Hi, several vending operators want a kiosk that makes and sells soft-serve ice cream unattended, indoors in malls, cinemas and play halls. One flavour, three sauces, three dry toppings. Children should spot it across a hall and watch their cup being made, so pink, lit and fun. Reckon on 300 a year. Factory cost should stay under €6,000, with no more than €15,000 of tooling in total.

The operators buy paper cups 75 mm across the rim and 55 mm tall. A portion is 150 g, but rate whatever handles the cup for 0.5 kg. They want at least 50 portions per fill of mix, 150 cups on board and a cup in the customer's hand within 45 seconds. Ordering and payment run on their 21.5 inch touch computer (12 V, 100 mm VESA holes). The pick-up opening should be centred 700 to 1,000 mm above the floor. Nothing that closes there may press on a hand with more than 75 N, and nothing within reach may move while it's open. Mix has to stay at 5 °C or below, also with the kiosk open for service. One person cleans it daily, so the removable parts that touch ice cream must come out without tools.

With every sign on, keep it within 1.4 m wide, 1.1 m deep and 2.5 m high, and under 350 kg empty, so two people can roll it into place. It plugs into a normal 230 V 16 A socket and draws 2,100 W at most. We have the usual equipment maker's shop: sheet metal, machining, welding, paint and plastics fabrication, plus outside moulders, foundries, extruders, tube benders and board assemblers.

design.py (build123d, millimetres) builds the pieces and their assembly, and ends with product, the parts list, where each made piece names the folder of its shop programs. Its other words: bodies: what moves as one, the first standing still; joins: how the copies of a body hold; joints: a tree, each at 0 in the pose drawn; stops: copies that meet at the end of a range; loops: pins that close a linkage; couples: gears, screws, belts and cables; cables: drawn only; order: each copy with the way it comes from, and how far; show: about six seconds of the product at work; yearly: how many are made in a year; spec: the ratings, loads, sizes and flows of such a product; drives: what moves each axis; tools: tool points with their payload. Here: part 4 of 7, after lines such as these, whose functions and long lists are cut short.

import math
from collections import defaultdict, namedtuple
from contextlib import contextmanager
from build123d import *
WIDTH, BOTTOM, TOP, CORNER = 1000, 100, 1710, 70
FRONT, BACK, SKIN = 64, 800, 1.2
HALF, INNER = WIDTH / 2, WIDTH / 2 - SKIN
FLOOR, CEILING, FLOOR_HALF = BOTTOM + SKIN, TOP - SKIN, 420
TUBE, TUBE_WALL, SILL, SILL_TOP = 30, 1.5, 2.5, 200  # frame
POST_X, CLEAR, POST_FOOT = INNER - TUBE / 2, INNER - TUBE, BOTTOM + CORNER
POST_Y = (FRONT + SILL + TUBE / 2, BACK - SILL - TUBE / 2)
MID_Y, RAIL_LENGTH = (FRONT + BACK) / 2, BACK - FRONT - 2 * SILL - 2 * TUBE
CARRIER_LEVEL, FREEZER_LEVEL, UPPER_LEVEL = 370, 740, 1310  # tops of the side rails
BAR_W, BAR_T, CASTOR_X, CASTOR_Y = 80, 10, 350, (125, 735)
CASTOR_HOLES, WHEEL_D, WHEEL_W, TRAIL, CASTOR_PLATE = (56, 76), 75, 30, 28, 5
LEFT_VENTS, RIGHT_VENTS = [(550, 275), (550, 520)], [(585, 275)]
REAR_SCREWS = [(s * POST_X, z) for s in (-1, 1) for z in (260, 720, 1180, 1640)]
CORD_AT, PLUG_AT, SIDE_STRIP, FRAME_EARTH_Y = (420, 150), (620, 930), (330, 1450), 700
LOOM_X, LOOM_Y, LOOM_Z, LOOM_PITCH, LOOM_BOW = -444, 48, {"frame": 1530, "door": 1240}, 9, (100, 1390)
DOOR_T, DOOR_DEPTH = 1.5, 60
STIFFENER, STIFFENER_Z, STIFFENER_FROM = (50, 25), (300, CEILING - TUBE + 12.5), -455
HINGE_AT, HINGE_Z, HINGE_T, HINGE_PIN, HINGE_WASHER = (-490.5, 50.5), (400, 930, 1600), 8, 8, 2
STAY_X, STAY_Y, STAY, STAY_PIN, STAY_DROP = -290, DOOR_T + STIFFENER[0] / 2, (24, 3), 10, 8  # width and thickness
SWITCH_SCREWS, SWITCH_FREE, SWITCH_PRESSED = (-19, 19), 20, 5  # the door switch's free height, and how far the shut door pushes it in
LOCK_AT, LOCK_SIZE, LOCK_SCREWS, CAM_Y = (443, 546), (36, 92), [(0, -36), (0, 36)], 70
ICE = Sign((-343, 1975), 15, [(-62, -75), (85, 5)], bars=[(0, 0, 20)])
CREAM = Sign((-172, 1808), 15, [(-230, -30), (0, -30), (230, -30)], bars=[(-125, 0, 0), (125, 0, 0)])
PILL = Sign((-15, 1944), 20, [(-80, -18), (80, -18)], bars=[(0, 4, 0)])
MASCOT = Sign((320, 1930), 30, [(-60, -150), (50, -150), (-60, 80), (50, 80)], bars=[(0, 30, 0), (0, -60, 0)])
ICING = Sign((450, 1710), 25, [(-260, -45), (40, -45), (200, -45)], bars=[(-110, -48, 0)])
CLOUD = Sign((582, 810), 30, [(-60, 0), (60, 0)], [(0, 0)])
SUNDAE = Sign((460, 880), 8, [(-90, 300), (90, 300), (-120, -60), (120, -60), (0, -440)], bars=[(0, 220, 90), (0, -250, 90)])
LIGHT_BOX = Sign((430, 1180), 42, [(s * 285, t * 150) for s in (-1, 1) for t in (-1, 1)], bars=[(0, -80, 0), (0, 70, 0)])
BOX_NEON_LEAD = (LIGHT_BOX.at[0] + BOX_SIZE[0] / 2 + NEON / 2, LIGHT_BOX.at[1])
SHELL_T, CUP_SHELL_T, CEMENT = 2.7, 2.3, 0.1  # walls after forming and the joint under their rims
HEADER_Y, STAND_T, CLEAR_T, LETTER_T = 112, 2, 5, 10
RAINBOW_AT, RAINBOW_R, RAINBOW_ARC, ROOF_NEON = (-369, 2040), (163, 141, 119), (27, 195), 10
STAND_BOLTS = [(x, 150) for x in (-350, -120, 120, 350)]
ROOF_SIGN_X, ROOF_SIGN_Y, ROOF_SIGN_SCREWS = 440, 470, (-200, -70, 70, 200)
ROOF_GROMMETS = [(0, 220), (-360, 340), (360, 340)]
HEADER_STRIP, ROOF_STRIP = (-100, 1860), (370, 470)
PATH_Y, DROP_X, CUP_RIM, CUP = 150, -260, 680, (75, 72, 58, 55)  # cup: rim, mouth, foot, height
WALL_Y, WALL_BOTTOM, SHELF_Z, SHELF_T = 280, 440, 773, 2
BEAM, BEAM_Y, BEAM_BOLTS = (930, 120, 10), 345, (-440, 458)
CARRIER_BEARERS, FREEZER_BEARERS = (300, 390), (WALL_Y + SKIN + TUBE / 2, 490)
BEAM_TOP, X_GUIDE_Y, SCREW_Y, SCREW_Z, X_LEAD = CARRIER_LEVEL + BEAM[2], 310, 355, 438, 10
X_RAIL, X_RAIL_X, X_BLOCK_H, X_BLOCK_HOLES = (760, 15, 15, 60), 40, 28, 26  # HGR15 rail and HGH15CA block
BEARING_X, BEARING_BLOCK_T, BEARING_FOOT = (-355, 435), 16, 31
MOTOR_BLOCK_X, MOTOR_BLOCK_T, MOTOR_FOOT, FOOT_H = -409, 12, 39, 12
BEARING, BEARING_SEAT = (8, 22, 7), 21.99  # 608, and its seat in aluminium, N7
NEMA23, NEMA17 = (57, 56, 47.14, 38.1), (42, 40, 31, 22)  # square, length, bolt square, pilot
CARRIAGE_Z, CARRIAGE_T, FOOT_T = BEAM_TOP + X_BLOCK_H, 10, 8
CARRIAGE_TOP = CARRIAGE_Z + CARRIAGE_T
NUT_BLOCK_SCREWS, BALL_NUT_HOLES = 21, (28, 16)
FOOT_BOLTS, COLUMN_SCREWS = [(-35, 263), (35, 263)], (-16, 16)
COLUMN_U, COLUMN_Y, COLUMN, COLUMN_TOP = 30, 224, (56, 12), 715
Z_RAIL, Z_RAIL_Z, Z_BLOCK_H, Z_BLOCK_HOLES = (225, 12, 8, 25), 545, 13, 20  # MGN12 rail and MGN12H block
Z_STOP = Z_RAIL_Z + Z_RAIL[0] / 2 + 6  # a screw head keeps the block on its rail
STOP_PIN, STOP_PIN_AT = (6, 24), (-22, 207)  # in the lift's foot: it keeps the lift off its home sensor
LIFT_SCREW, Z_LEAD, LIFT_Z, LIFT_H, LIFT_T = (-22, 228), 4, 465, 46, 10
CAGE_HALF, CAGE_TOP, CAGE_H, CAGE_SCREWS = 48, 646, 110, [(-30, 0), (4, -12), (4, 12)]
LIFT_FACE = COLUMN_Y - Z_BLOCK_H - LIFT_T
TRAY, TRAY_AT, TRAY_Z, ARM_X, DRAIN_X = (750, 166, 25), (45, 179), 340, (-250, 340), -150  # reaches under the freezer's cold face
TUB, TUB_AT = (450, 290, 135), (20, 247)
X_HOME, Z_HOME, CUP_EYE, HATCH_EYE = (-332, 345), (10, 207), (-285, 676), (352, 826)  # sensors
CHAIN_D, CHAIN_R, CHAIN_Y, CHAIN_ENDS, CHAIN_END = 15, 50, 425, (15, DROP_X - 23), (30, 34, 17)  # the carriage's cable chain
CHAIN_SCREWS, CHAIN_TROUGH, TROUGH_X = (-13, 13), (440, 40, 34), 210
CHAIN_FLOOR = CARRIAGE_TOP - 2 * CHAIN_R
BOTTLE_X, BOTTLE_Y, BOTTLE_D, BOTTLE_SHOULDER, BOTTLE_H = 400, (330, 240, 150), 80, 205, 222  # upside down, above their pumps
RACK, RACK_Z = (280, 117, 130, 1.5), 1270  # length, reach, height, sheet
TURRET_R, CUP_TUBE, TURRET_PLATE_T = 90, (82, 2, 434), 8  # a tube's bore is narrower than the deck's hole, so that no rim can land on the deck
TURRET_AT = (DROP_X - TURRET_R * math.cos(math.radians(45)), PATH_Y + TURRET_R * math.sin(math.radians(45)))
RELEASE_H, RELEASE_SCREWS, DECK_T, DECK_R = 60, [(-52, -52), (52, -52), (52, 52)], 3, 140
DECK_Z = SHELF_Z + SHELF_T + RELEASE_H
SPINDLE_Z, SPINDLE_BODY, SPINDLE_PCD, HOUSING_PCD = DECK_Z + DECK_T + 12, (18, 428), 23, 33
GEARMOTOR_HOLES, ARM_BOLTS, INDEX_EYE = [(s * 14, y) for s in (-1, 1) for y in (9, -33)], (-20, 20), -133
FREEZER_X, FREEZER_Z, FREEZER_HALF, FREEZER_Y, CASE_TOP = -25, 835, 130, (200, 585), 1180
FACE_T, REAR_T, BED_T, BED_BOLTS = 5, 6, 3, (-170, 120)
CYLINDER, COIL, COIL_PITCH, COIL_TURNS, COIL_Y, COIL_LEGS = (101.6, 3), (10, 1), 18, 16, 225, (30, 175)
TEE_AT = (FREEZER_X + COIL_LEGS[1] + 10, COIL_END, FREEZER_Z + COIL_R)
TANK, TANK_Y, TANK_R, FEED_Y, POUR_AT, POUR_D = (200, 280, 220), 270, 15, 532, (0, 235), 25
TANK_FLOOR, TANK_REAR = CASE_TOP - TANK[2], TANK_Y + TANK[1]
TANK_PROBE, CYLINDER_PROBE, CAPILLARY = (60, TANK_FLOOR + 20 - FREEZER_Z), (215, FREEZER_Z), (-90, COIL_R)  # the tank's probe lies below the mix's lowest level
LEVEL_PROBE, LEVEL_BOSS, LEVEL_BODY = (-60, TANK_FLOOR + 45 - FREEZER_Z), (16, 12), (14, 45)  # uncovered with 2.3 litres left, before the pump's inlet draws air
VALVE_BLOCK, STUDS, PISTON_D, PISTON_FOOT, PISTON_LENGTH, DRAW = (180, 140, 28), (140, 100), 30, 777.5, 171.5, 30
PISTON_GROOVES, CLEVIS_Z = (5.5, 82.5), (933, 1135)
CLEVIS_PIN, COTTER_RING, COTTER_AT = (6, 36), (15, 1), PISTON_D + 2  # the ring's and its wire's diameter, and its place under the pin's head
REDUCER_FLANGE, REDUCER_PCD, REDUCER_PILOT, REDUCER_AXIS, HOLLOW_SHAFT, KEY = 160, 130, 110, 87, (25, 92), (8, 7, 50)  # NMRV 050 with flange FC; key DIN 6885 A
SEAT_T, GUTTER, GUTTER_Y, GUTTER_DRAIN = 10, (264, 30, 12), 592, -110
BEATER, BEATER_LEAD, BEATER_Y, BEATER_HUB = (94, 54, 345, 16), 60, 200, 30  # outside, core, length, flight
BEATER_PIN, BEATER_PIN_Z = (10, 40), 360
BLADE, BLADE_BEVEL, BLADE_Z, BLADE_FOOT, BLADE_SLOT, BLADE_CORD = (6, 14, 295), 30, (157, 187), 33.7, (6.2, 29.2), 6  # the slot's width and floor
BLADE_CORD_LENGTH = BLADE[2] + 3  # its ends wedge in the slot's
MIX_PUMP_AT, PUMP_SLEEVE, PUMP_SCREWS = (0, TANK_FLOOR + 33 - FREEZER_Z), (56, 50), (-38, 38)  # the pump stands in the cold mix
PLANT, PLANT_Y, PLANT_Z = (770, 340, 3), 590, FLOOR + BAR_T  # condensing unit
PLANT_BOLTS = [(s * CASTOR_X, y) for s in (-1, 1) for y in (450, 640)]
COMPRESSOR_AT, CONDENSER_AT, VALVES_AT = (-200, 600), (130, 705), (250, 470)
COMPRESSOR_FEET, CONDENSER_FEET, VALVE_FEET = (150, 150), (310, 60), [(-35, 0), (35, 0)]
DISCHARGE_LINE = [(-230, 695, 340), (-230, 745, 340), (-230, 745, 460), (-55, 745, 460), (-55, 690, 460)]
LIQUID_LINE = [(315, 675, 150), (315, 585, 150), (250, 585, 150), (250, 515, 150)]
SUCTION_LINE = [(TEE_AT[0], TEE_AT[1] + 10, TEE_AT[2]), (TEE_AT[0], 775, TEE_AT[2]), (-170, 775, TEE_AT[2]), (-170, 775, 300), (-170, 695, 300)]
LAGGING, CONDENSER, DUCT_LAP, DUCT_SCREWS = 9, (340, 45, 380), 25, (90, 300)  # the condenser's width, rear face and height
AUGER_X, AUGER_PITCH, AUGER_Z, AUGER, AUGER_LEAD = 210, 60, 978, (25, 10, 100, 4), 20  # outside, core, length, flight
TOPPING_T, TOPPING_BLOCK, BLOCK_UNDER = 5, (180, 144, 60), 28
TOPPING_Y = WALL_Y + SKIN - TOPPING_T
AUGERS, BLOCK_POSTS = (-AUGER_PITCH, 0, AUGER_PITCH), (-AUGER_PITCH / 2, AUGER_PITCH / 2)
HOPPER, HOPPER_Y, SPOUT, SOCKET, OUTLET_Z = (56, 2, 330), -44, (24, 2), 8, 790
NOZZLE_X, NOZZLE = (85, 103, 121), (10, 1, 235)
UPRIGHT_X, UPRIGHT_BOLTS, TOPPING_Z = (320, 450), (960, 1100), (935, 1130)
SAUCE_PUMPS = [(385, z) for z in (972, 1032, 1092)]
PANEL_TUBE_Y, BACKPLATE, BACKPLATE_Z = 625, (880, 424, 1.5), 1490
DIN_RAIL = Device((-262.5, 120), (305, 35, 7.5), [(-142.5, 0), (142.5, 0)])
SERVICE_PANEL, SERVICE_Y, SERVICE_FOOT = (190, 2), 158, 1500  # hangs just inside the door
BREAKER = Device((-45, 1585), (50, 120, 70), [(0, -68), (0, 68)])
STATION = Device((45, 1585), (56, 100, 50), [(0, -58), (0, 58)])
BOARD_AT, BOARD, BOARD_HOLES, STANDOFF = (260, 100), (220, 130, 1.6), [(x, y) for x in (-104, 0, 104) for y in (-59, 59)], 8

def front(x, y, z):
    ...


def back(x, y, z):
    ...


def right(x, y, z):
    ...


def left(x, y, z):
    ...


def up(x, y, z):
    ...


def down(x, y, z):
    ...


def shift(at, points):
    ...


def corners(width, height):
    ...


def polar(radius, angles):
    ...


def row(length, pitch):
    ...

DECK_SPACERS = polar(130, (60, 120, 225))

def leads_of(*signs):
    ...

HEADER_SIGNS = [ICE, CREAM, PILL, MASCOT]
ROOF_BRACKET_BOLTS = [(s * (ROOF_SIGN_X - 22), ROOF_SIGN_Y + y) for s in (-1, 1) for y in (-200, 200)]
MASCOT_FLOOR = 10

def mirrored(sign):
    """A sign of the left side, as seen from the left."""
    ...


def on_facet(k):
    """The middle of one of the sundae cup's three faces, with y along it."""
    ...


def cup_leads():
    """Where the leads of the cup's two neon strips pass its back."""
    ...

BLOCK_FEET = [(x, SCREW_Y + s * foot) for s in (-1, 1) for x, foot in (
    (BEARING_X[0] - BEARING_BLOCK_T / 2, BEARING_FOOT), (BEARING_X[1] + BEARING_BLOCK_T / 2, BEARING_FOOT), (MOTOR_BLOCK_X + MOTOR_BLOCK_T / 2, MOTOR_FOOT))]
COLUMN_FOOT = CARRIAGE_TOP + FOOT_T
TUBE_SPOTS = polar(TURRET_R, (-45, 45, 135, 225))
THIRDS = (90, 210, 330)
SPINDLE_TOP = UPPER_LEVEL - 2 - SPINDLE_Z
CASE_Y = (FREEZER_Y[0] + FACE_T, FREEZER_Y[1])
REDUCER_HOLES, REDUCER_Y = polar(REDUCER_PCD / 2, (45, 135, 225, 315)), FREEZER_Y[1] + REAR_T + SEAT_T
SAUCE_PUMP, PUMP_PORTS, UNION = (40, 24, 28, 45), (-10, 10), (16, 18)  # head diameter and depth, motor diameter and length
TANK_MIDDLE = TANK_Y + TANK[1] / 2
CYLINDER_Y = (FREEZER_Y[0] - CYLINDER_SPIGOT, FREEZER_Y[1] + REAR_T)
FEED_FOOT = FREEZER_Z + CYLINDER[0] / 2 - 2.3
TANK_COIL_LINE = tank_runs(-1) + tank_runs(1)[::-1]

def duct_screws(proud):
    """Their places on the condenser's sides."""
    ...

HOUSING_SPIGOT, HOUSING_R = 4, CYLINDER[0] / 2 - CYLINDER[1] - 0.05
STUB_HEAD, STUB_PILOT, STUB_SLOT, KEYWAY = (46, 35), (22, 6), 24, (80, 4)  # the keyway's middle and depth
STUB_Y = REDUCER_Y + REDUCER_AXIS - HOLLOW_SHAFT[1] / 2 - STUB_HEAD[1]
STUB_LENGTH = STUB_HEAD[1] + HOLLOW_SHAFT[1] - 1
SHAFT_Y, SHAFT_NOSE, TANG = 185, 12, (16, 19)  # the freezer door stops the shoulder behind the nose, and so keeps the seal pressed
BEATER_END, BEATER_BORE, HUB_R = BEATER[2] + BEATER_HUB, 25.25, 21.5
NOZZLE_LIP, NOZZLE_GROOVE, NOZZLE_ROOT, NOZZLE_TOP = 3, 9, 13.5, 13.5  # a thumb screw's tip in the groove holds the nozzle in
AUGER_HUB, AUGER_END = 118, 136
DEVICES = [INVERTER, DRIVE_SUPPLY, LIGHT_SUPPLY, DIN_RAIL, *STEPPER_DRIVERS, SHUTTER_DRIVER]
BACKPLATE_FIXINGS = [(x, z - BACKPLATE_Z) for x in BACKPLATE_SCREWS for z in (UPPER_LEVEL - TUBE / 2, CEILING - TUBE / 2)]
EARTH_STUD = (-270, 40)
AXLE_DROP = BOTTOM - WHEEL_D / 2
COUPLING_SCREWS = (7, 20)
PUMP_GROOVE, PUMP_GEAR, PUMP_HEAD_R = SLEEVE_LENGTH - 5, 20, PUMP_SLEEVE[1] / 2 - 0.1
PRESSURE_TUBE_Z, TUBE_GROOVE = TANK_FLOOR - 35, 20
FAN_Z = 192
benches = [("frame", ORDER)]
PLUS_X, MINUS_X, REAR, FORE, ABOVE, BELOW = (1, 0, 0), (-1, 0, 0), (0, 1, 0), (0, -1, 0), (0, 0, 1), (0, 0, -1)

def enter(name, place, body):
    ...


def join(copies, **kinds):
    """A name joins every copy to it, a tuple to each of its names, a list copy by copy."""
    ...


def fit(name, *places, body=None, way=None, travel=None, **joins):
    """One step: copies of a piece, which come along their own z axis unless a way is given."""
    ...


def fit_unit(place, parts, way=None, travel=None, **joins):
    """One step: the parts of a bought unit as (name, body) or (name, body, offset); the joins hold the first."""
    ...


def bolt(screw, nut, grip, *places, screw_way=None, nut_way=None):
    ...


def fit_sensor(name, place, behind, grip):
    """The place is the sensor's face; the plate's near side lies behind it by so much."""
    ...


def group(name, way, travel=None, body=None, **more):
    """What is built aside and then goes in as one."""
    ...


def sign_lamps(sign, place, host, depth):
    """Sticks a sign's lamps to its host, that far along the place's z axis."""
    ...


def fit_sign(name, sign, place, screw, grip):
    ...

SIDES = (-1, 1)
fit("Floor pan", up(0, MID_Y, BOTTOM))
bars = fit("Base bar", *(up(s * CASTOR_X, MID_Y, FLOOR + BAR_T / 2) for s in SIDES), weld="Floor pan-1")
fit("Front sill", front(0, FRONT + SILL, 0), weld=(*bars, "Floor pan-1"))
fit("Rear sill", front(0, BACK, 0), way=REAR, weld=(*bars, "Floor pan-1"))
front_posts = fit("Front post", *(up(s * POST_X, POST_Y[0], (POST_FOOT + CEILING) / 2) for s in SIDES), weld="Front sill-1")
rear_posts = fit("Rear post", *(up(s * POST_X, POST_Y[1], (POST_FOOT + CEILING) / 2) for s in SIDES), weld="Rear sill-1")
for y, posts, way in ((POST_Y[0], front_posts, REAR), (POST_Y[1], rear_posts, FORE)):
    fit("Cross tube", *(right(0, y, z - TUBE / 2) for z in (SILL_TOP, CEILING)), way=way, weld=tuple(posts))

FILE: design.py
rails = {}
for level in (CARRIER_LEVEL, FREEZER_LEVEL, UPPER_LEVEL, CEILING):
    rails[level] = tuple(fit("Turret rail" if (s, level) == (-1, UPPER_LEVEL) else "Side rail", back(s * POST_X, MID_Y, level - TUBE / 2), way=(s, 0, 0), weld=ends)[0]
                         for s, ends in zip(SIDES, zip(front_posts, rear_posts)))
fit("Carrier bearer", *(right(0, y, CARRIER_LEVEL - TUBE / 2) for y in CARRIER_BEARERS), way=ABOVE, weld=rails[CARRIER_LEVEL])
fit("Freezer bearer", *(right(0, y, FREEZER_LEVEL - TUBE / 2) for y in FREEZER_BEARERS), way=ABOVE, weld=rails[FREEZER_LEVEL])
for level in (UPPER_LEVEL, CEILING):
    fit("Panel tube", right(0, PANEL_TUBE_Y, level - TUBE / 2), way=ABOVE, weld=rails[level])
fit("Upright", *(up(x, FREEZER_BEARERS[0], (FREEZER_LEVEL + TOPPING_Z[1]) / 2) for x in UPRIGHT_X), weld="Freezer bearer-1")
for tube, level, stations, bearers in (("Carrier bearer", CARRIER_LEVEL, BEAM_BOLTS, CARRIER_BEARERS), ("Freezer bearer", FREEZER_LEVEL, BED_BOLTS, FREEZER_BEARERS)):
    for k, y in enumerate(bearers, 1):
        fit("Crush sleeve", *(up(x, y, level - TUBE) for x in stations), weld=f"{tube}-{k}")
for k, x in enumerate(UPRIGHT_X, 1):
    fit("Crush sleeve", *(front(x, FREEZER_BEARERS[0] + TUBE / 2, z) for z in UPRIGHT_BOLTS), weld=f"Upright-{k}")
fit("Crush sleeve", *(up(-POST_X, TURRET_AT[1] + y, UPPER_LEVEL - TUBE) for y in ARM_BOLTS), weld="Turret rail-1")
fit("Stay stud", down(STAY_X, POST_Y[0], CEILING - TUBE), weld="Cross tube-2")
fit("Tray arm", *(right(x, TRAY_AT[1], TRAY_Z) for x in ARM_X), way=FORE, travel=250, weld="Carrier bearer-1")
fit("Chain trough", up(TROUGH_X, CHAIN_Y, CHAIN_FLOOR - SKIN), way=REAR, weld="Carrier bearer-2")
fit("Bottle rack", up(CLEAR, BOTTLE_Y[1], RACK_Z), way=MINUS_X, weld=rails[UPPER_LEVEL][1])
fit("Service panel", Pos(), way=BELOW, weld="Cross tube-2")
fit("Chamber wall", front(0, WALL_Y + SKIN, 0), travel=250, weld=("Freezer bearer-1", "Upright-1", "Upright-2"))
leaves = fit("Frame hinge leaf", *(up(*HINGE_AT, z) for z in HINGE_Z), way=FORE, weld=front_posts[0])
fit("Lock keeper", front(CLEAR, FRONT + SILL + 3, LOCK_AT[1]), weld=front_posts[1])
for name, s, ends in zip(("Left side", "Right side"), SIDES, zip(front_posts, rear_posts)):
    fit(name, Pos(), way=(s, 0, 0), travel=100, weld=(*ends, "Floor pan-1"))
fit("Cup shelf", up(0, 0, SHELF_Z), way=[[0, 0, 2], [40, 0, 0], [0, -500, 0]], weld=("Left side-1", "Chamber wall-1"))
fit("Roof", up(0, MID_Y, CEILING), weld=("Left side-1", "Right side-1", "Cross tube-2", "Cross tube-4"))
fit("Hinge pin", *(up(*HINGE_AT, z) for z in HINGE_Z), weld=leaves)
fit("Hinge washer", *(up(*HINGE_AT, z + HINGE_T) for z in HINGE_Z))
fit("Rivet nut", *(front(x, BACK - SILL, z) for x, z in REAR_SCREWS), way=REAR, press=[rear_posts[x > 0] for x, z in REAR_SCREWS])  # its upset collar is not drawn
fit("Side mesh", *(right(-INNER, *at) for at in LEFT_VENTS), glue="Left side-1")
fit("Side mesh", *(left(INNER, *at) for at in RIGHT_VENTS), glue="Right side-1")
fit("Chain end", up(CHAIN_ENDS[0], CHAIN_Y, CHAIN_FLOOR))
fit("Tapping screw", *(up(CHAIN_ENDS[0], CHAIN_Y + y, CHAIN_FLOOR + 2) for y in CHAIN_SCREWS))
CASTORS = [(s * CASTOR_X, y) for y in CASTOR_Y for s in SIDES]
for k, at in enumerate(CASTORS, 1):
    fit_unit(up(*at, BOTTOM), [("Castor plate", None), ("Castor fork", f"castor fork {k}"), ("Castor wheel", f"castor wheel {k}", right(0, TRAIL, -AXLE_DROP))], way=BELOW)
    fit("Washer M8", *(down(x, y, BOTTOM - CASTOR_PLATE) for x, y in shift(at, corners(*CASTOR_HOLES))), travel=20)
    fit("Bolt M8x16", *(down(x, y, BOTTOM - CASTOR_PLATE - 1.6) for x, y in shift(at, corners(*CASTOR_HOLES))), travel=20)

# ---- Side signs
on_left, on_right = (lambda sign: left(-HALF, *sign.at)), (lambda sign: right(HALF, *sign.at))
fit("Lead bush", *(right(-INNER, *at) for at in leads_of(ICING, CLOUD, LIGHT_BOX)), travel=10, press="Left side-1")
fit("Lead bush", *(left(INNER, *at) for at in leads_of(ICING, SUNDAE)), travel=10, press="Right side-1")
fit("Small lead bush", right(-INNER, *BOX_NEON_LEAD), travel=10, press="Left side-1")

fit("Small lead bush", *(left(INNER, *at) for at in shift(SUNDAE.at, cup_leads())), travel=10, press="Right side-1")
fit_sign("Left icing", mirrored(ICING), on_left(ICING), "Screw M4x10", SKIN)
fit_sign("Right icing", ICING, on_right(ICING), "Screw M4x10", SKIN)
sign_lamps(CLOUD, on_left(CLOUD), "Left side-1", 0)
with group("cloud", MINUS_X):
    fit("Cloud box", on_left(CLOUD))
    fit("Cloud face", on_left(CLOUD) * up(0, 0, CLOUD.thick), glue="Cloud box-1")
fit("Screw M4x10", *(on_left(CLOUD) * down(x, y, -SKIN) for x, y in CLOUD.screws))
box = on_left(LIGHT_BOX)
sign_lamps(LIGHT_BOX, box, "Left side-1", 0)
with group("light box", MINUS_X):
    fit("Light box frame", box * up(0, 0, LIGHT_BOX.thick))
    for turn in (0, 180):
        wall = fit("Light box wall", box * Rot(0, 0, turn), way=PLUS_X, weld="Light box frame-1")[0]
        fit("Light box lug", *(box * Rot(0, 0, turn) * Pos(x, y) for x, y in LIGHT_BOX.screws if x > 0), way=PLUS_X, weld=wall)
    fit("Light box pane", box * up(0, 0, LIGHT_BOX.thick - 3), way=PLUS_X, glue="Light box frame-1")
    fit("Light box neon", box * up(0, 0, LIGHT_BOX.thick - 12.5), glue=("Light box wall-1", "Light box wall-2"))
fit("Screw M4x8", *(box * down(x, y, -SKIN) for x, y in LIGHT_BOX.screws))


shell = on_right(SUNDAE) * up(0, 0, SUNDAE.thick + CEMENT)
with group("sundae", PLUS_X):
    fit("Sundae back", on_right(SUNDAE))
    sign_lamps(SUNDAE, shell, "Sundae back-1", 0)
    fit("Rabbit shell", shell, glue="Sundae back-1")
    fit("Sundae cup", shell, travel=200, glue="Sundae back-1")
    fit("Sundae cup neon", shell * on_facet(0), glue="Sundae cup-1")
    fit("Sundae drip", shell * on_facet(0) * Pos(50, 135), glue="Sundae cup-1")
    fit("Side cone neon", shell * on_facet(1), glue="Sundae cup-1")
    fit("Side cone sign", shell * on_facet(1) * Pos(2, 60), glue="Sundae cup-1")
fit("Screw M4x10", *(on_right(SUNDAE) * down(x, y, -SKIN) for x, y in SUNDAE.screws))

# ---- Header and roof signs
on_header = lambda sign: front(sign.at[0], HEADER_Y, sign.at[1])
with group("header", ABOVE):
    fit("Header stand", Pos())
    fit("Rainbow backing", front(0, HEADER_Y + STAND_T + CLEAR_T, 0), way=REAR)
    backed = leads_of(ICE, CREAM)[:2]
    fit("Long lead bush", *(back(x, HEADER_Y + STAND_T + CLEAR_T, z) for x, z in backed), press="Header stand-1")
    fit("Lead bush", *(back(x, HEADER_Y + STAND_T, z) for x, z in leads_of(*HEADER_SIGNS) if (x, z) not in backed), press="Header stand-1")
    fit_sign("Ice plaque", ICE, on_header(ICE), "Screw M4x16", STAND_T + CLEAR_T)
    fit_sign("Cream plaque", CREAM, on_header(CREAM), None, STAND_T)
    fit("Screw M4x16", on_header(CREAM) * down(*CREAM.screws[0], -STAND_T - CLEAR_T))
    fit("Screw M4x10", *(on_header(CREAM) * down(x, y, -STAND_T) for x, y in CREAM.screws[1:]))
    fit_sign("Pill sign", PILL, on_header(PILL), "Screw M4x10", STAND_T)
    with group("mascot", FORE):
        fit("Mascot box", on_header(MASCOT))
        sign_lamps(MASCOT, on_header(MASCOT), "Mascot box-1", MASCOT_FLOOR)
        fit("Mascot face", on_header(MASCOT) * up(0, 0, MASCOT.thick), glue="Mascot box-1")
    fit("Screw M4x12", *(on_header(MASCOT) * down(x, y, -STAND_T) for x, y in MASCOT.screws))
    for name, x, z, tilt in (("Letter I", -430, 1937, 29), ("Yellow letter C", -343, 1971, 20), ("Blue letter E", -242, 2021, 19)):
        fit(name, front(x, HEADER_Y - ICE.thick, z) * Rot(0, 0, tilt), glue="Ice plaque-1")
    for letter, x in zip("CREAM", (-398, -288, -177, -73, 47)):
        fit(f"Letter {letter}", front(x, HEADER_Y - CREAM.thick, CREAM.at[1] + 4), glue="Cream plaque-1")
    for name in ("Outer", "Middle", "Inner"):
        fit(f"{name} rainbow neon", front(RAINBOW_AT[0], HEADER_Y + STAND_T, RAINBOW_AT[1]), glue="Rainbow backing-1")
bolt("Bolt M6x12", "Nut M6", STAND_T + SKIN, *(up(x, y, TOP + STAND_T) for x, y in STAND_BOLTS), nut_way=[[0, 0, -45], [0, -300, 0]])
for s in SIDES:
    with group(f"roof sign {s + 2}", ABOVE):
        fit("Roof bracket", up(s * ROOF_SIGN_X, ROOF_SIGN_Y, TOP) * Rot(0, 0, 90 - 90 * s))
        plate = fit("Roof sign plate", right(s * ROOF_SIGN_X + min(s, 0) * CLEAR_T, ROOF_SIGN_Y, TOP), way=(s, 0, 0))[0]
        bolt("Screw M4x12", "Nut M4", CLEAR_T + 2, *((right if s > 0 else left)(s * (ROOF_SIGN_X + CLEAR_T), ROOF_SIGN_Y + y, TOP + 20) for y in ROOF_SIGN_SCREWS))
        for name in ("Sundae neon", "Cone neon", "Lolly neon"):
            fit(name, right(s * (ROOF_SIGN_X + CLEAR_T) + min(s, 0) * 12, ROOF_SIGN_Y, TOP), way=(s, 0, 0), glue=plate)
bolt("Bolt M6x12", "Nut M6", 2 + SKIN, *(up(x, y, TOP + 2) for x, y in ROOF_BRACKET_BOLTS))
fit("Grommet", *(up(x, y, CEILING) for x, y in ROOF_GROMMETS), snap="Roof-1")

# ---- Carrier: ball screw along x, lead screw up z. Screws in metal go in with threadlocker, here and on all other drives
on_screw = lambda x, place=right: place(x, SCREW_Y, SCREW_Z)
feet_at = lambda x: [up(*foot, BEAM_TOP + FOOT_H) for foot in BLOCK_FEET if abs(foot[0] - x) < 10]
with group("x axis", [[0, 0, 12], [0, 700, 0]]):
    fit("Carrier beam", up(0, BEAM_Y, CARRIER_LEVEL))
    fit_sensor("Sensor", up(*X_HOME, CARRIAGE_Z - 2), CARRIAGE_Z - 2 - BEAM_TOP, BEAM[2])
    fit("X rail", up(X_RAIL_X, X_GUIDE_Y, BEAM_TOP))
    fit("Cap screw M4x16", *(up(X_RAIL_X + x, X_GUIDE_Y, BEAM_TOP + X_RAIL[2] - 5.3) for x in row(X_RAIL[0], X_RAIL[3])))
    fit("X guide block", up(DROP_X, X_GUIDE_Y, BEAM_TOP), body="carriage", way=MINUS_X, travel=250)
    with group("carriage", ABOVE, body="carriage"):
        fit("Carriage", up(DROP_X, X_GUIDE_Y, CARRIAGE_Z))
        fit("Chain end", up(CHAIN_ENDS[1], CHAIN_Y, CARRIAGE_TOP))
        fit("Screw M4x10", *(up(CHAIN_ENDS[1], CHAIN_Y + y, CARRIAGE_TOP + 2) for y in CHAIN_SCREWS))
        fit("Nut block", on_screw(DROP_X), way=ABOVE)
        fit("Cap screw M5x16", *(down(DROP_X, SCREW_Y + s * NUT_BLOCK_SCREWS, CARRIAGE_Z) for s in SIDES))
    fit("Cap screw M4x14", *(up(x, y, CARRIAGE_TOP) for x, y in shift((DROP_X, X_GUIDE_Y), corners(X_BLOCK_HOLES, X_BLOCK_HOLES))), body="carriage")
    fit_unit(on_screw(BEARING_X[0]), [("Ball screw", "x screw"), ("Ball nut", "carriage", Pos(0, 0, DROP_X + 10 - BEARING_X[0]))], travel=200)
    fit("Cap screw M4x16", *(on_screw(DROP_X + 18) * Pos(x, y) for x, y in corners(*BALL_NUT_HOLES)), body="carriage")
    for x, place, way in zip(BEARING_X, (right, left), (MINUS_X, PLUS_X)):
        with group(f"bearing block at {x}", way, 120):
            housing = fit("Bearing block", on_screw(x, place))[0]
            rings = fit_unit(on_screw(x, place) * Pos(0, 0, -BEARING[2]), [("Bearing outer ring", None), ("Bearing inner ring", "x screw")], press=housing)
            join(rings[1:], press="Ball screw-1")
            fit("Buffer", place(x, SCREW_Y, CARRIAGE_Z + CARRIAGE_T / 2), glue=housing)
        fit("Cap screw M5x20", *feet_at(x))
    fit("Coupling", on_screw(MOTOR_BLOCK_X + 9), body="x screw", way=MINUS_X)
    fit("Motor block", on_screw(MOTOR_BLOCK_X, left))
    fit("Cap screw M5x20", *feet_at(MOTOR_BLOCK_X))
    fit_unit(on_screw(MOTOR_BLOCK_X), [("X motor", None), ("X rotor", "x screw")], way=MINUS_X)
    fit("Set screw M4x5", *(up(MOTOR_BLOCK_X + 9 + x, SCREW_Y, SCREW_Z + shaft / 2 + 5) for x, shaft in zip(COUPLING_SCREWS, (6.35, BEARING[0]))), body="x screw")
    fit("Cap screw M5x16", *(on_screw(MOTOR_BLOCK_X - 5, left) * Pos(x, y) for x, y in corners(NEMA23[2], NEMA23[2])), travel=70)
bolt("Cap screw M6x50", "Lock nut M6", BEAM[2] + TUBE, *(up(x, y, BEAM_TOP) for x in BEAM_BOLTS for y in CARRIER_BEARERS), screw_way=[[0, 0, 145], [0, 600, 0]])
carried = Pos(DROP_X, 0, 0)
with group("lift", FORE, 300, body="carriage"):
    fit("Lift foot", carried * up(0, 0, CARRIAGE_TOP))
    fit("Stop pin", carried * up(*STOP_PIN_AT, CARRIAGE_TOP), press="Lift foot-1")  # flush with the foot's underside
    fit_unit(carried * up(*LIFT_SCREW, CARRIAGE_TOP), [("Lift motor", None), ("Lift screw", "lift screw")], way=BELOW, travel=250)
    fit("Cap screw M3x12", *(carried * up(x, y, COLUMN_FOOT) for x, y in shift(LIFT_SCREW, corners(NEMA17[2], NEMA17[2]))))
    fit_sensor("Sensor", carried * up(*Z_HOME, LIFT_Z - LIFT_H / 2 - 2), LIFT_Z - LIFT_H / 2 - 2 - COLUMN_FOOT, FOOT_T)
    with group("column", ABOVE):
        fit("Lift column", carried * front(COLUMN_U, COLUMN_Y, COLUMN_FOOT))
        rail = carried * front(COLUMN_U, COLUMN_Y, Z_RAIL_Z) * Rot(0, 0, 90)
        fit("Z rail", rail)
        fit("Cap screw M3x10", *(rail * up(x, 0, Z_RAIL[2] - 4.5) for x in row(Z_RAIL[0], Z_RAIL[3])))
        fit("Z guide block", rail * Pos(LIFT_Z - Z_RAIL_Z, 0), body="lift", way=ABOVE, travel=300)
    fit("Cap screw M5x20", *(carried * down(COLUMN_U + u, COLUMN_Y + COLUMN[1] / 2, CARRIAGE_TOP) for u in COLUMN_SCREWS))
    fit("Lift block", carried * up(0, LIFT_FACE, LIFT_Z), body="lift", travel=300)
    fit("Cap screw M3x10", *(carried * front(COLUMN_U + x, LIFT_FACE + 3.2, LIFT_Z + z) for x, z in corners(Z_BLOCK_HOLES, Z_BLOCK_HOLES)), body="lift")
    nut = carried * up(*LIFT_SCREW, LIFT_Z + LIFT_H / 2)
    fit("Lift nut", nut, body="lift", travel=250)
    fit("Cap screw M3x10", *(nut * up(s * 8, 0, 3.5) for s in SIDES), body="lift")
    fit("Cap screw M6x12", carried * front(COLUMN_U, COLUMN_Y, Z_STOP))
    with group("cage", FORE, body="lift"):  # TIG welded
        fit("Cage back", carried * front(0, LIFT_FACE, LIFT_Z))
        fit("Cage wall", carried * up(0, PATH_Y, CAGE_TOP), way=FORE, weld="Cage back-1")
        fit("Cage top", carried * up(0, PATH_Y, CAGE_TOP), weld=("Cage back-1", "Cage wall-1"))
    fit("Screw M4x10", *(carried * front(x, LIFT_FACE - 3, LIFT_Z + z) for x, z in CAGE_SCREWS), body="lift")
fit("Cap screw M5x16", *(carried * up(x, y, COLUMN_FOOT) for x, y in FOOT_BOLTS), body="carriage", way=[[0, 0, 20], [150, 0, 0], [0, -400, 0]])
for x, z in (CUP_EYE, HATCH_EYE):
    fit_sensor("Light sensor", front(x, WALL_Y - 6, z), 6, SKIN)

PLANT_TOP = PLANT_Z + PLANT[2]
under_plant = lambda at, feet: [down(x, y, PLANT_Z) for x, y in shift(at, feet)]
with group("condensing unit", [[0, 0, 100], [0, 500, 0]]):
    fit("Plant plate", up(0, PLANT_Y, PLANT_Z))
    fit("Compressor", up(*COMPRESSOR_AT, PLANT_TOP))
    fit_unit(up(*CONDENSER_AT, PLANT_TOP), [("Condenser", None), ("Fan", "fan", back(0, -105, FAN_Z))])
    fit("Bolt M6x12", *under_plant(COMPRESSOR_AT, corners(*COMPRESSOR_FEET)), *under_plant(CONDENSER_AT, corners(*CONDENSER_FEET)))
    fit("Condenser duct", up(*CONDENSER_AT, PLANT_TOP), way=REAR)
    fit("Duct side", up(*CONDENSER_AT, PLANT_TOP) * right(CONDENSER[0] / 2, 0, 0), way=REAR)
    for side in (duct_screws(1)[:2], duct_screws(1)[2:]):
        fit("Screw M4x8", *(up(*CONDENSER_AT, PLANT_TOP) * place for place in side), travel=20)
    fit("Discharge line", Pos(DISCHARGE_LINE[0]), way=REAR, travel=100, solder=("Compressor-1", "Condenser-1"))
    fit("Liquid line", Pos(LIQUID_LINE[0]), way=[[0, -12, 0], [0, 0, 400]], solder="Condenser-1")
    fit("Valve set", up(*VALVES_AT, PLANT_TOP), way=FORE, travel=120, solder="Liquid line-1")
    fit("Bolt M6x12", *under_plant(VALVES_AT, VALVE_FEET))
fit("Cap screw M6x12", *(up(x, y, PLANT_TOP) for x, y in PLANT_BOLTS), way=[[0, 0, 120], [0, 450, 0]])

# ---- Freezer; TIG welded, with soldered coils, then foamed
on_axis = lambda y, place=front: place(FREEZER_X, y, FREEZER_Z)
behind = lambda at, y: back(FREEZER_X + at[0], y, FREEZER_Z + at[1])
freezer = Pos(FREEZER_X, 0, 0)
with group("freezer", REAR, 700):
    fit("Freezer face", on_axis(CASE_Y[0]))
    fit("Door stud", *(on_axis(CASE_Y[0], back) * Pos(x, y) for x, y in corners(*STUDS)), weld="Freezer face-1")
    fit("Actuator lug", *(freezer * right(x, PATH_Y, CLEVIS_Z[1]) for x in (-11, 6)), way=FORE, weld="Freezer face-1")
    fit("Freezing cylinder", on_axis(CYLINDER_Y[0], back), weld="Freezer face-1")
    fit("Evaporator coil", on_axis(COIL_Y, back) * Rot(0, 0, 90), travel=400, solder="Freezing cylinder-1")
    fit("Feed tube", freezer * up(0, FEED_Y, FEED_FOOT), weld="Freezing cylinder-1")
    fit("Freezer bed", freezer * up(0, 0, FREEZER_LEVEL), way=BELOW, weld="Freezer face-1")
    with group("tank", ABOVE, 300):
        fit("Mix tank", freezer * up(0, TANK_MIDDLE, TANK_FLOOR))
        fit("Tank end", freezer * front(0, TANK_Y + 1, TANK_FLOOR), weld="Mix tank-1")
        fit("Tank back", freezer * front(0, TANK_REAR, TANK_FLOOR), way=REAR, weld="Mix tank-1")
        fit("Pump sleeve", behind(MIX_PUMP_AT, TANK_REAR - 1), weld="Tank back-1")
        fit("Level boss", behind(LEVEL_PROBE, TANK_REAR), weld="Tank back-1")
        fit("Tank rim", freezer * up(0, 0, CASE_TOP), weld=("Mix tank-1", "Tank end-1", "Tank back-1"))
        fit("Tank coil", freezer * Pos(TANK_COIL_LINE[0]), way=BELOW, travel=220, solder="Mix tank-1")
    join(["Tank rim-1"], weld="Freezer face-1")
    join(["Mix tank-1"], weld="Feed tube-1")
    fit("Freezer back", on_axis(CYLINDER_Y[1]), way=REAR, weld=("Freezing cylinder-1", "Freezer bed-1", "Tank rim-1", "Pump sleeve-1"))
    for name, x, s in (("Left case side", -FREEZER_HALF, -1), ("Right case side", FREEZER_HALF - SKIN, 1)):
        fit(name, freezer * right(x, 0, FREEZER_Z), way=(s, 0, 0), weld=("Freezer face-1", "Freezer back-1", "Freezer bed-1", "Tank rim-1"))
    fit("Seal housing", on_axis(CYLINDER_Y[1] - HOUSING_SPIGOT, back), weld="Freezing cylinder-1")  # once the cylinder is honed
    fit("Drive seat", on_axis(CYLINDER_Y[1], back), weld="Freezer back-1")
    gutter = freezer * up(0, GUTTER_Y, FREEZER_LEVEL - GUTTER[2])
    with group("gutter", BELOW):
        fit("Gutter", gutter)
        for place, s in zip((left, right), SIDES):
            fit("Gutter end", gutter * place(s * GUTTER[0] / 2, 0, 0), weld="Gutter-1")
        fit("Gutter stub", gutter * down(GUTTER_DRAIN, 0, 1), weld="Gutter-1")
    join(["Gutter-1"], weld="Freezer bed-1")
    fit("Suction tee", Pos(TEE_AT), way=PLUS_X, solder="Evaporator coil-1")
    fit("Probe", behind(TANK_PROBE, TANK_REAR), travel=90, glue="Freezer back-1")
    fit("Probe", freezer * left(-CYLINDER[0] / 2, *CYLINDER_PROBE), travel=100)
    fit("Level probe", behind(LEVEL_PROBE, TANK_REAR + LEVEL_BOSS[1]), travel=90)
    benches[-1][1].append({"put": [enter("Foam", freezer * up(0, 0, FREEZER_Z), None)], "in_place": "poured"})
    join(["Foam-1"], glue=("Freezer bed-1", "Probe-2"))
    fit("Pour plug", freezer * up(*POUR_AT, CASE_TOP + 1.5), press="Tank rim-1")
    fit("Long lead bush", behind(CAPILLARY, CYLINDER_Y[1]), press="Freezer back-1")
    stub = on_axis(STUB_Y, back)
    with group("beater drive", REAR):
        fit_unit(on_axis(REDUCER_Y, back), [("Beater drive", None), ("Drive socket", "beater")])
        with group("drive stub", FORE, 150, body="beater"):
            fit("Drive stub", stub)
            fit("Key", stub * back(0, HOLLOW_SHAFT[0] / 2 - KEYWAY[1], KEYWAY[0]))
        fit("Stub washer", stub * Pos(0, 0, STUB_LENGTH + 1), body="beater")
        fit("Bolt M8x20", stub * Pos(0, 0, STUB_LENGTH + 4), body="beater")
    for s in SIDES:
        spots = [Pos(x, y) for x, y in REDUCER_HOLES if x * s < 0]
        fit("Washer M8", *(on_axis(REDUCER_Y + 10, back) * spot for spot in spots), way=[[0, 5, 0], [s * 300, 0, 0]])
        fit("Bolt M8x20", *(on_axis(REDUCER_Y + 11.6, back) * spot for spot in spots), way=[[0, 23, 0], [s * 300, 0, 0]])
    pump = on_axis(CYLINDER_Y[1]) * Pos(*MIX_PUMP_AT)
    with group("mix pump", REAR, 100):
        fit_unit(pump, [("Mix pump", None), ("Mix pump rotor", "mix pump")])
        fit("Pump seal", pump * Pos(0, 0, PUMP_GROOVE))
    fit("Screw M4x8", *(pump * down(x, 0, -4) for x in PUMP_SCREWS))
    with group("pressure tube", ABOVE, 270, turn={"at": [FREEZER_X, FEED_Y, PRESSURE_TUBE_Z], "axis": [0, 0, 1], "angle": 90}):
        fit("Pressure tube", freezer * up(0, FEED_Y, PRESSURE_TUBE_Z))
        fit("Tube seal", freezer * up(0, FEED_Y, PRESSURE_TUBE_Z + TUBE_GROOVE), way=BELOW, travel=30, press="Pressure tube-1")
    join(["Tube seal-1"], press="Feed tube-1")  # its squeeze keeps the bayonet from turning
bolt("Cap screw M6x45", "Lock nut M6", BED_T + TUBE, *(up(x, y, FREEZER_LEVEL + BED_T) for x in BED_BOLTS for y in FREEZER_BEARERS), nut_way=[[0, 0, -20], [60, 0, 0], [0, 600, 0]])
fit("Suction line", Pos(SUCTION_LINE[0]), way=REAR, travel=300, solder=("Suction tee-1", "Compressor-1"))
benches[-1][1].append({"put": [enter("Suction lagging", Pos(SUCTION_LINE[0]), None)], "in_place": "opened"})  # once the seams are cold
benches[-1][1].append({"put": [enter("Tee lagging", Pos(TEE_AT), None)], "in_place": "wound"})
join(["Suction lagging-1", "Tee lagging-1"], glue=["Suction line-1", "Suction tee-1"])
beater = on_axis(BEATER_Y, back)
with group("beater", FORE, 650, body="beater"):
    fit("Beater shaft", on_axis(SHAFT_Y, back))
    fit("Beater pin", beater * back(0, -BEATER_PIN[1] / 2, BEATER_PIN_Z), press="Beater shaft-1")
    fit("Beater", beater, way=FORE, travel=400)
    fit("Shaft seal", beater * Pos(0, 0, BEATER_END), travel=70, press="Beater shaft-1")
    for turn, z, way in zip((0, 180), BLADE_Z, (ABOVE, BELOW)):
        fit("Blade cord", beater * Rot(0, 0, turn) * Pos(0, (BLADE_SLOT[1] + BLADE_FOOT) / 2, z - BLADE_CORD_LENGTH / 2), way=way, travel=30)
        fit("Scraper blade", beater * Rot(0, 0, turn) * Pos(0, BLADE_FOOT, z), way=way, travel=30)
nozzle_foot = FREEZER_Z - VALVE_BLOCK[1] / 2 - NOZZLE_LIP
with group("draw valve", FORE, 200):
    fit("Freezer door", on_axis(FREEZER_Y[0]))
    fit("Door seal", on_axis(FREEZER_Y[0] - 1.6), way=REAR)
    fit("Star nozzle", freezer * up(0, PATH_Y, nozzle_foot), way=BELOW)
    fit("Thumb screw", freezer * front(0, PATH_Y - NOZZLE_ROOT - 12, nozzle_foot + NOZZLE_GROOVE))
    with group("piston", ABOVE, 150, body="piston"):
        fit("Draw piston", freezer * up(0, PATH_Y, PISTON_FOOT))
        for z in PISTON_GROOVES[::-1]:
            fit("Piston seal", freezer * up(0, PATH_Y, PISTON_FOOT + z), way=BELOW, travel=z + 10)
        fit_unit(freezer * up(0, PATH_Y, CLEVIS_Z[1]), [("Valve actuator", "frame"), ("Actuator rod", None, Pos(0, 0, CLEVIS_Z[0] - CLEVIS_Z[1]))])
        pin = freezer * right(PISTON_D / 2, PATH_Y, CLEVIS_Z[0])
        fit("Clevis pin", pin, travel=CLEVIS_PIN[1] + 5)
        benches[-1][1].append({"put": [enter("Cotter ring", pin * Pos(0, 0.3 - COTTER_RING[0] / 2, -COTTER_AT), None)], "in_place": "opened"})
        join(["Cotter ring-1"], linked="Clevis pin-1")
fit("Hand nut", *(on_axis(FREEZER_Y[0] - VALVE_BLOCK[2]) * Pos(x, y) for x, y in corners(*STUDS)))
bolt("Cap screw M6x30", "Lock nut M6", 22, freezer * right(11, PATH_Y, CLEVIS_Z[1]))
with group("tank lid", ABOVE):
    fit("Tank lid", freezer * up(0, TANK_MIDDLE, CASE_TOP + 1.5), rests="Tank rim-1")
    fit("Lid pad", freezer * up(0, TANK_MIDDLE, CASE_TOP + 2.5), glue="Tank lid-1")

# ---- Cup dispenser
turret = Pos(*TURRET_AT, 0)
release = up(DROP_X, PATH_Y, SHELF_Z + SHELF_T)
fit_unit(release, [("Cup release", None), ("Release ring", "release", Pos(0, 0, 20))])
fit("Screw M4x10", *(release * down(x, y, -SHELF_T) for x, y in RELEASE_SCREWS), travel=20)
fit("Cup", up(DROP_X, PATH_Y, CUP_RIM), body="lift", way=[[0, 0, 50], [0, -200, 0]], rests="Cage top-1")
fit("Cup stack", release * up(0, 0, 27), body="release", travel=120, rests="Release ring-1")  # the scrolls turn and the cups don't
fit("Deck spacer", *(turret * up(x, y, SHELF_Z + SHELF_T) for x, y in DECK_SPACERS))
with group("deck", ABOVE):
    fit("Turret deck", turret * up(0, 0, DECK_Z))
    fit("Turret housing", turret * up(0, 0, DECK_Z + DECK_T))
    fit("Screw M4x12", *(turret * down(x, y, DECK_Z) for x, y in polar(HOUSING_PCD / 2, THIRDS)))
    rings = fit_unit(turret * up(0, 0, SPINDLE_Z - BEARING[2]), [("Bearing outer ring", None), ("Bearing inner ring", "turret")], press="Turret housing-1")
for x, y in DECK_SPACERS:
    bolt("Cap screw M5x75", "Nut M5", DECK_T + RELEASE_H + SHELF_T, turret * up(x, y, DECK_Z + DECK_T), nut_way=[[0, 0, -20], [0, math.copysign(600, y), 0]])
with group("turret", [[0, 0, 12], [20, 0, 0], [0, -400, 0]], body="turret"):
    fit("Turret spindle", turret * up(0, 0, SPINDLE_Z), press=rings[1])
    plates = []
    for place, z in zip((down, up), SPINDLE_BODY):
        plates += fit("Turret plate", turret * up(0, 0, SPINDLE_Z + z - TURRET_PLATE_T * (place is down)), way=BELOW if place is down else ABOVE)
        fit("Screw M4x16", *(turret * place(x, y, SPINDLE_Z + z + (TURRET_PLATE_T if place is up else -TURRET_PLATE_T)) for x, y in polar(SPINDLE_PCD / 2 + 0.5, THIRDS)))
    fit("Cup tube", *(turret * up(x, y, SPINDLE_Z + 6) for x, y in TUBE_SPOTS), travel=450, glue=tuple(plates))
with group("turret drive", [[0, 0, 25], [40, 0, 0], [0, -400, 0]]):
    fit("Turret arm", turret * up(0, 0, UPPER_LEVEL))
    motor = turret * down(0, 0, UPPER_LEVEL + 4) * Rot(0, 0, -90)
    fit_unit(motor, [("Turret motor", None), ("Turret motor shaft", "turret")], way=ABOVE)
    fit("Screw M4x12", *(motor * up(x, y, 4) for x, y in GEARMOTOR_HOLES))
    fit_sensor("Light sensor", turret * down(INDEX_EYE, 0, UPPER_LEVEL - 14), 14, 4)
bolt("Cap screw M6x45", "Lock nut M6", 4 + TUBE, *(up(-POST_X, TURRET_AT[1] + y, UPPER_LEVEL + 4) for y in ARM_BOLTS),
     screw_way=[[0, 0, 85], [40, 0, 0], [0, -400, 0]], nut_way=[[0, 0, -20], [22, 0, 0], [0, -400, 0]])
fit("Set screw M4x5", turret * right(8.5, 0, SPINDLE_Z + SPINDLE_TOP - 7), body="turret")

# ---- Toppings and sauces
with group("topping drives", [[0, 0, 55], [0, -400, 0]]):
    fit("Topping plate", front(0, TOPPING_Y + TOPPING_T, 0))
    fit("Block post", *(front(AUGER_X + x, TOPPING_Y, AUGER_Z) for x in BLOCK_POSTS))
    fit("Cap screw M6x16", *(back(AUGER_X + x, TOPPING_Y + TOPPING_T, AUGER_Z) for x in BLOCK_POSTS))
    for k, (x, at) in enumerate(zip(AUGERS, SAUCE_PUMPS), 1):
        motor = front(AUGER_X + x, TOPPING_Y + TOPPING_T, AUGER_Z)
        fit_unit(motor, [("Auger motor", None), ("Auger motor shaft", f"auger {k}")], way=REAR)
        fit("Countersunk screw M4x12", *(motor * up(u, v, TOPPING_T) for u, v in GEARMOTOR_HOLES))
        hub_end = TOPPING_Y - 1.2
        fit("Auger", back(AUGER_X + x, hub_end - AUGER_END, AUGER_Z), body=f"auger {k}", way=FORE)
        fit("Set screw M4x8", up(AUGER_X + x, hub_end - 7, AUGER_Z + 11.5), body=f"auger {k}")
        pump = front(at[0], TOPPING_Y, at[1])
        fit_unit(pump, [("Sauce pump", None), ("Sauce pump rotor", f"sauce pump {k}")])
        fit("Screw M4x8", *(pump * up(s * (SAUCE_PUMP[0] / 2 + 6), 0, 3) for s in SIDES))
bolt("Cap screw M6x45", "Lock nut M6", TOPPING_T + TUBE, *(front(x, TOPPING_Y, z) for x in UPRIGHT_X for z in UPRIGHT_BOLTS))
hopper_foot = AUGER_Z + TOPPING_BLOCK[2] - BLOCK_UNDER - SOCKET
with group("topping block", FORE, 250):
    fit("Topping block", up(AUGER_X, TOPPING_Y, AUGER_Z))
    fit("Spout", *(up(AUGER_X + x, PATH_Y, OUTLET_Z) for x in AUGERS), way=BELOW, glue="Topping block-1")
    nozzles = fit("Sauce nozzle", *(up(x, PATH_Y, OUTLET_Z) for x in NOZZLE_X), travel=250, glue="Topping block-1")
    fit("Hose union", *(up(x, PATH_Y, OUTLET_Z + NOZZLE[2]) for x in NOZZLE_X), press=nozzles)
    hoppers = fit("Hopper", *(up(AUGER_X + x, TOPPING_Y + HOPPER_Y, hopper_foot) for x in AUGERS), glue="Topping block-1")
    fit("Hopper cap", *(up(AUGER_X + x, TOPPING_Y + HOPPER_Y, hopper_foot + HOPPER[2]) for x in AUGERS), rests=hoppers)
fit("Block knob", *(front(AUGER_X + x, TOPPING_Y - TOPPING_BLOCK[1], AUGER_Z) for x in BLOCK_POSTS))
fit("Sauce bottle", *(down(BOTTLE_X, y, RACK_Z + RACK[3] + BOTTLE_SHOULDER) for y in BOTTLE_Y), way=[[0, 0, 150], [-100, 0, 0], [0, -400, 0]], rests="Bottle rack-1")
with group("drip tray", [[0, 0, 7], [0, -300, 0]]):  # TIG welded
    fit("Drip tray", up(*TRAY_AT, TRAY_Z), rests=("Tray arm-1", "Tray arm-2"))
    for place, s in zip((left, right), SIDES):
        fit("Drip tray end", place(TRAY_AT[0] + s * TRAY[0] / 2, TRAY_AT[1], TRAY_Z), weld="Drip tray-1")
fit("Waste tub", up(*TUB_AT, FLOOR), way=[[0, 0, 101], [0, -400, 0]], rests="Floor pan-1")

# ---- Electrical panel
backplate = back(0, PANEL_TUBE_Y + TUBE / 2, BACKPLATE_Z)
on_panel = lambda x, y, z=0: backplate * up(x, y, BACKPLATE[2] + z)
RAIL_DEVICES = {"Fuse block": -385, "Carrier relay": -358, "Contactor": -325, "Safety relay": -280, "Terminal block": -205}
UNDER_TOP_TUBE = [[0, 45, 0], [0, 0, -30], [0, 300, 0]]
with group("electrical panel", [[0, 15, 0], [0, 0, -30], [0, 330, 0]]):
    fit("Backplate", backplate)
    fit("Standoff", *(backplate * Pos(x, y) for x, y in shift(BOARD_AT, BOARD_HOLES)), way=FORE, press="Backplate-1")
    fit("Earth stud", backplate * Pos(*EARTH_STUD), way=FORE, press="Backplate-1")
    fit("Nut M5", on_panel(*EARTH_STUD))
    for name, unit in zip(("Inverter", "Drive supply", "Light supply", "DIN rail", "Stepper driver", "Stepper driver", "Shutter driver"), DEVICES):
        fit(name, on_panel(*unit.at))
        fit("Tapping screw", *(on_panel(x, y, 1 if unit is DIN_RAIL else 2) for x, y in shift(unit.at, unit.screws)))
    for name, x in RAIL_DEVICES.items():
        fit(name, on_panel(x, DIN_RAIL.at[1]), snap="DIN rail-1")
    fit("Carrier relay", on_panel(-139, DIN_RAIL.at[1]), snap="DIN rail-1")  # a second one, for the motors that the board switches
    fit("Controller board", backplate * up(*BOARD_AT, STANDOFF))
    fit("Screw M3x8", *(backplate * up(x, y, STANDOFF + BOARD[2]) for x, y in shift(BOARD_AT, BOARD_HOLES)))
fit("Tapping screw", *(on_panel(x, y) for x, y in BACKPLATE_FIXINGS[::2]))
fit("Tapping screw", *(on_panel(x, y) for x, y in BACKPLATE_FIXINGS[1::2]), way=UNDER_TOP_TUBE)
for name, unit in (("Breaker", BREAKER), ("Service station", STATION)):
    fit(name, front(unit.at[0], SERVICE_Y, unit.at[1]), travel=120)
    fit("Tapping screw", *(front(x, SERVICE_Y - 2, z) for x, z in shift(unit.at, unit.screws)), travel=120)
fit("Terminal strip", right(-INNER, *SIDE_STRIP), glue="Left side-1")
fit("Terminal strip", left(INNER, *SIDE_STRIP), way=[[-33, 0, 0], [0, 0, 100], [0, -400, 0]], glue="Right side-1")
fit("Terminal strip", back(HEADER_STRIP[0], HEADER_Y + STAND_T, HEADER_STRIP[1]), glue="Header stand-1")
fit("Terminal strip", *(up(s * ROOF_STRIP[0], ROOF_STRIP[1], TOP) * Rot(0, 0, 90) for s in SIDES), glue="Roof-1")
frame_earth = left(POST_X - TUBE / 2, FRAME_EARTH_Y, UPPER_LEVEL - TUBE / 2)
fit("Earth weld stud", frame_earth, weld=rails[UPPER_LEVEL][1])
fit("Nut M5", frame_earth * Pos(0, 0, 0.8))
fit("Loom clamp", up(LOOM_X, LOOM_Y, LOOM_Z["frame"]), way=PLUS_X, glue=front_posts[0])
fit("Door switch", front(POST_X, FRONT + SILL, STIFFENER_Z[0]))
fit("Tapping screw", *(front(POST_X, FRONT + SILL - 4, STIFFENER_Z[0] + z) for z in SWITCH_SCREWS))
fit("Buffer", front(POST_X, FRONT + SILL, STIFFENER_Z[1]), glue=front_posts[1])
fit("Cord gland", back(CORD_AT[0], BACK, CORD_AT[1]))
fit("Gland nut", front(CORD_AT[0], BACK - SILL, CORD_AT[1]), way=[[0, -50, 0], [0, 0, 100], [0, 200, 0]])
fit("Mains plug", up(*PLUG_AT, 0))
fit("Door gasket", Pos(), way=FORE, glue=(*front_posts, "Cross tube-2", "Front sill-1"))

# ---- Door: welded, dressed, and lowered onto its three pins
inside = lambda x, z, y=DOOR_T: back(x, y, z)
RIM_Y = (DOOR_DEPTH + DOOR_T) / 2
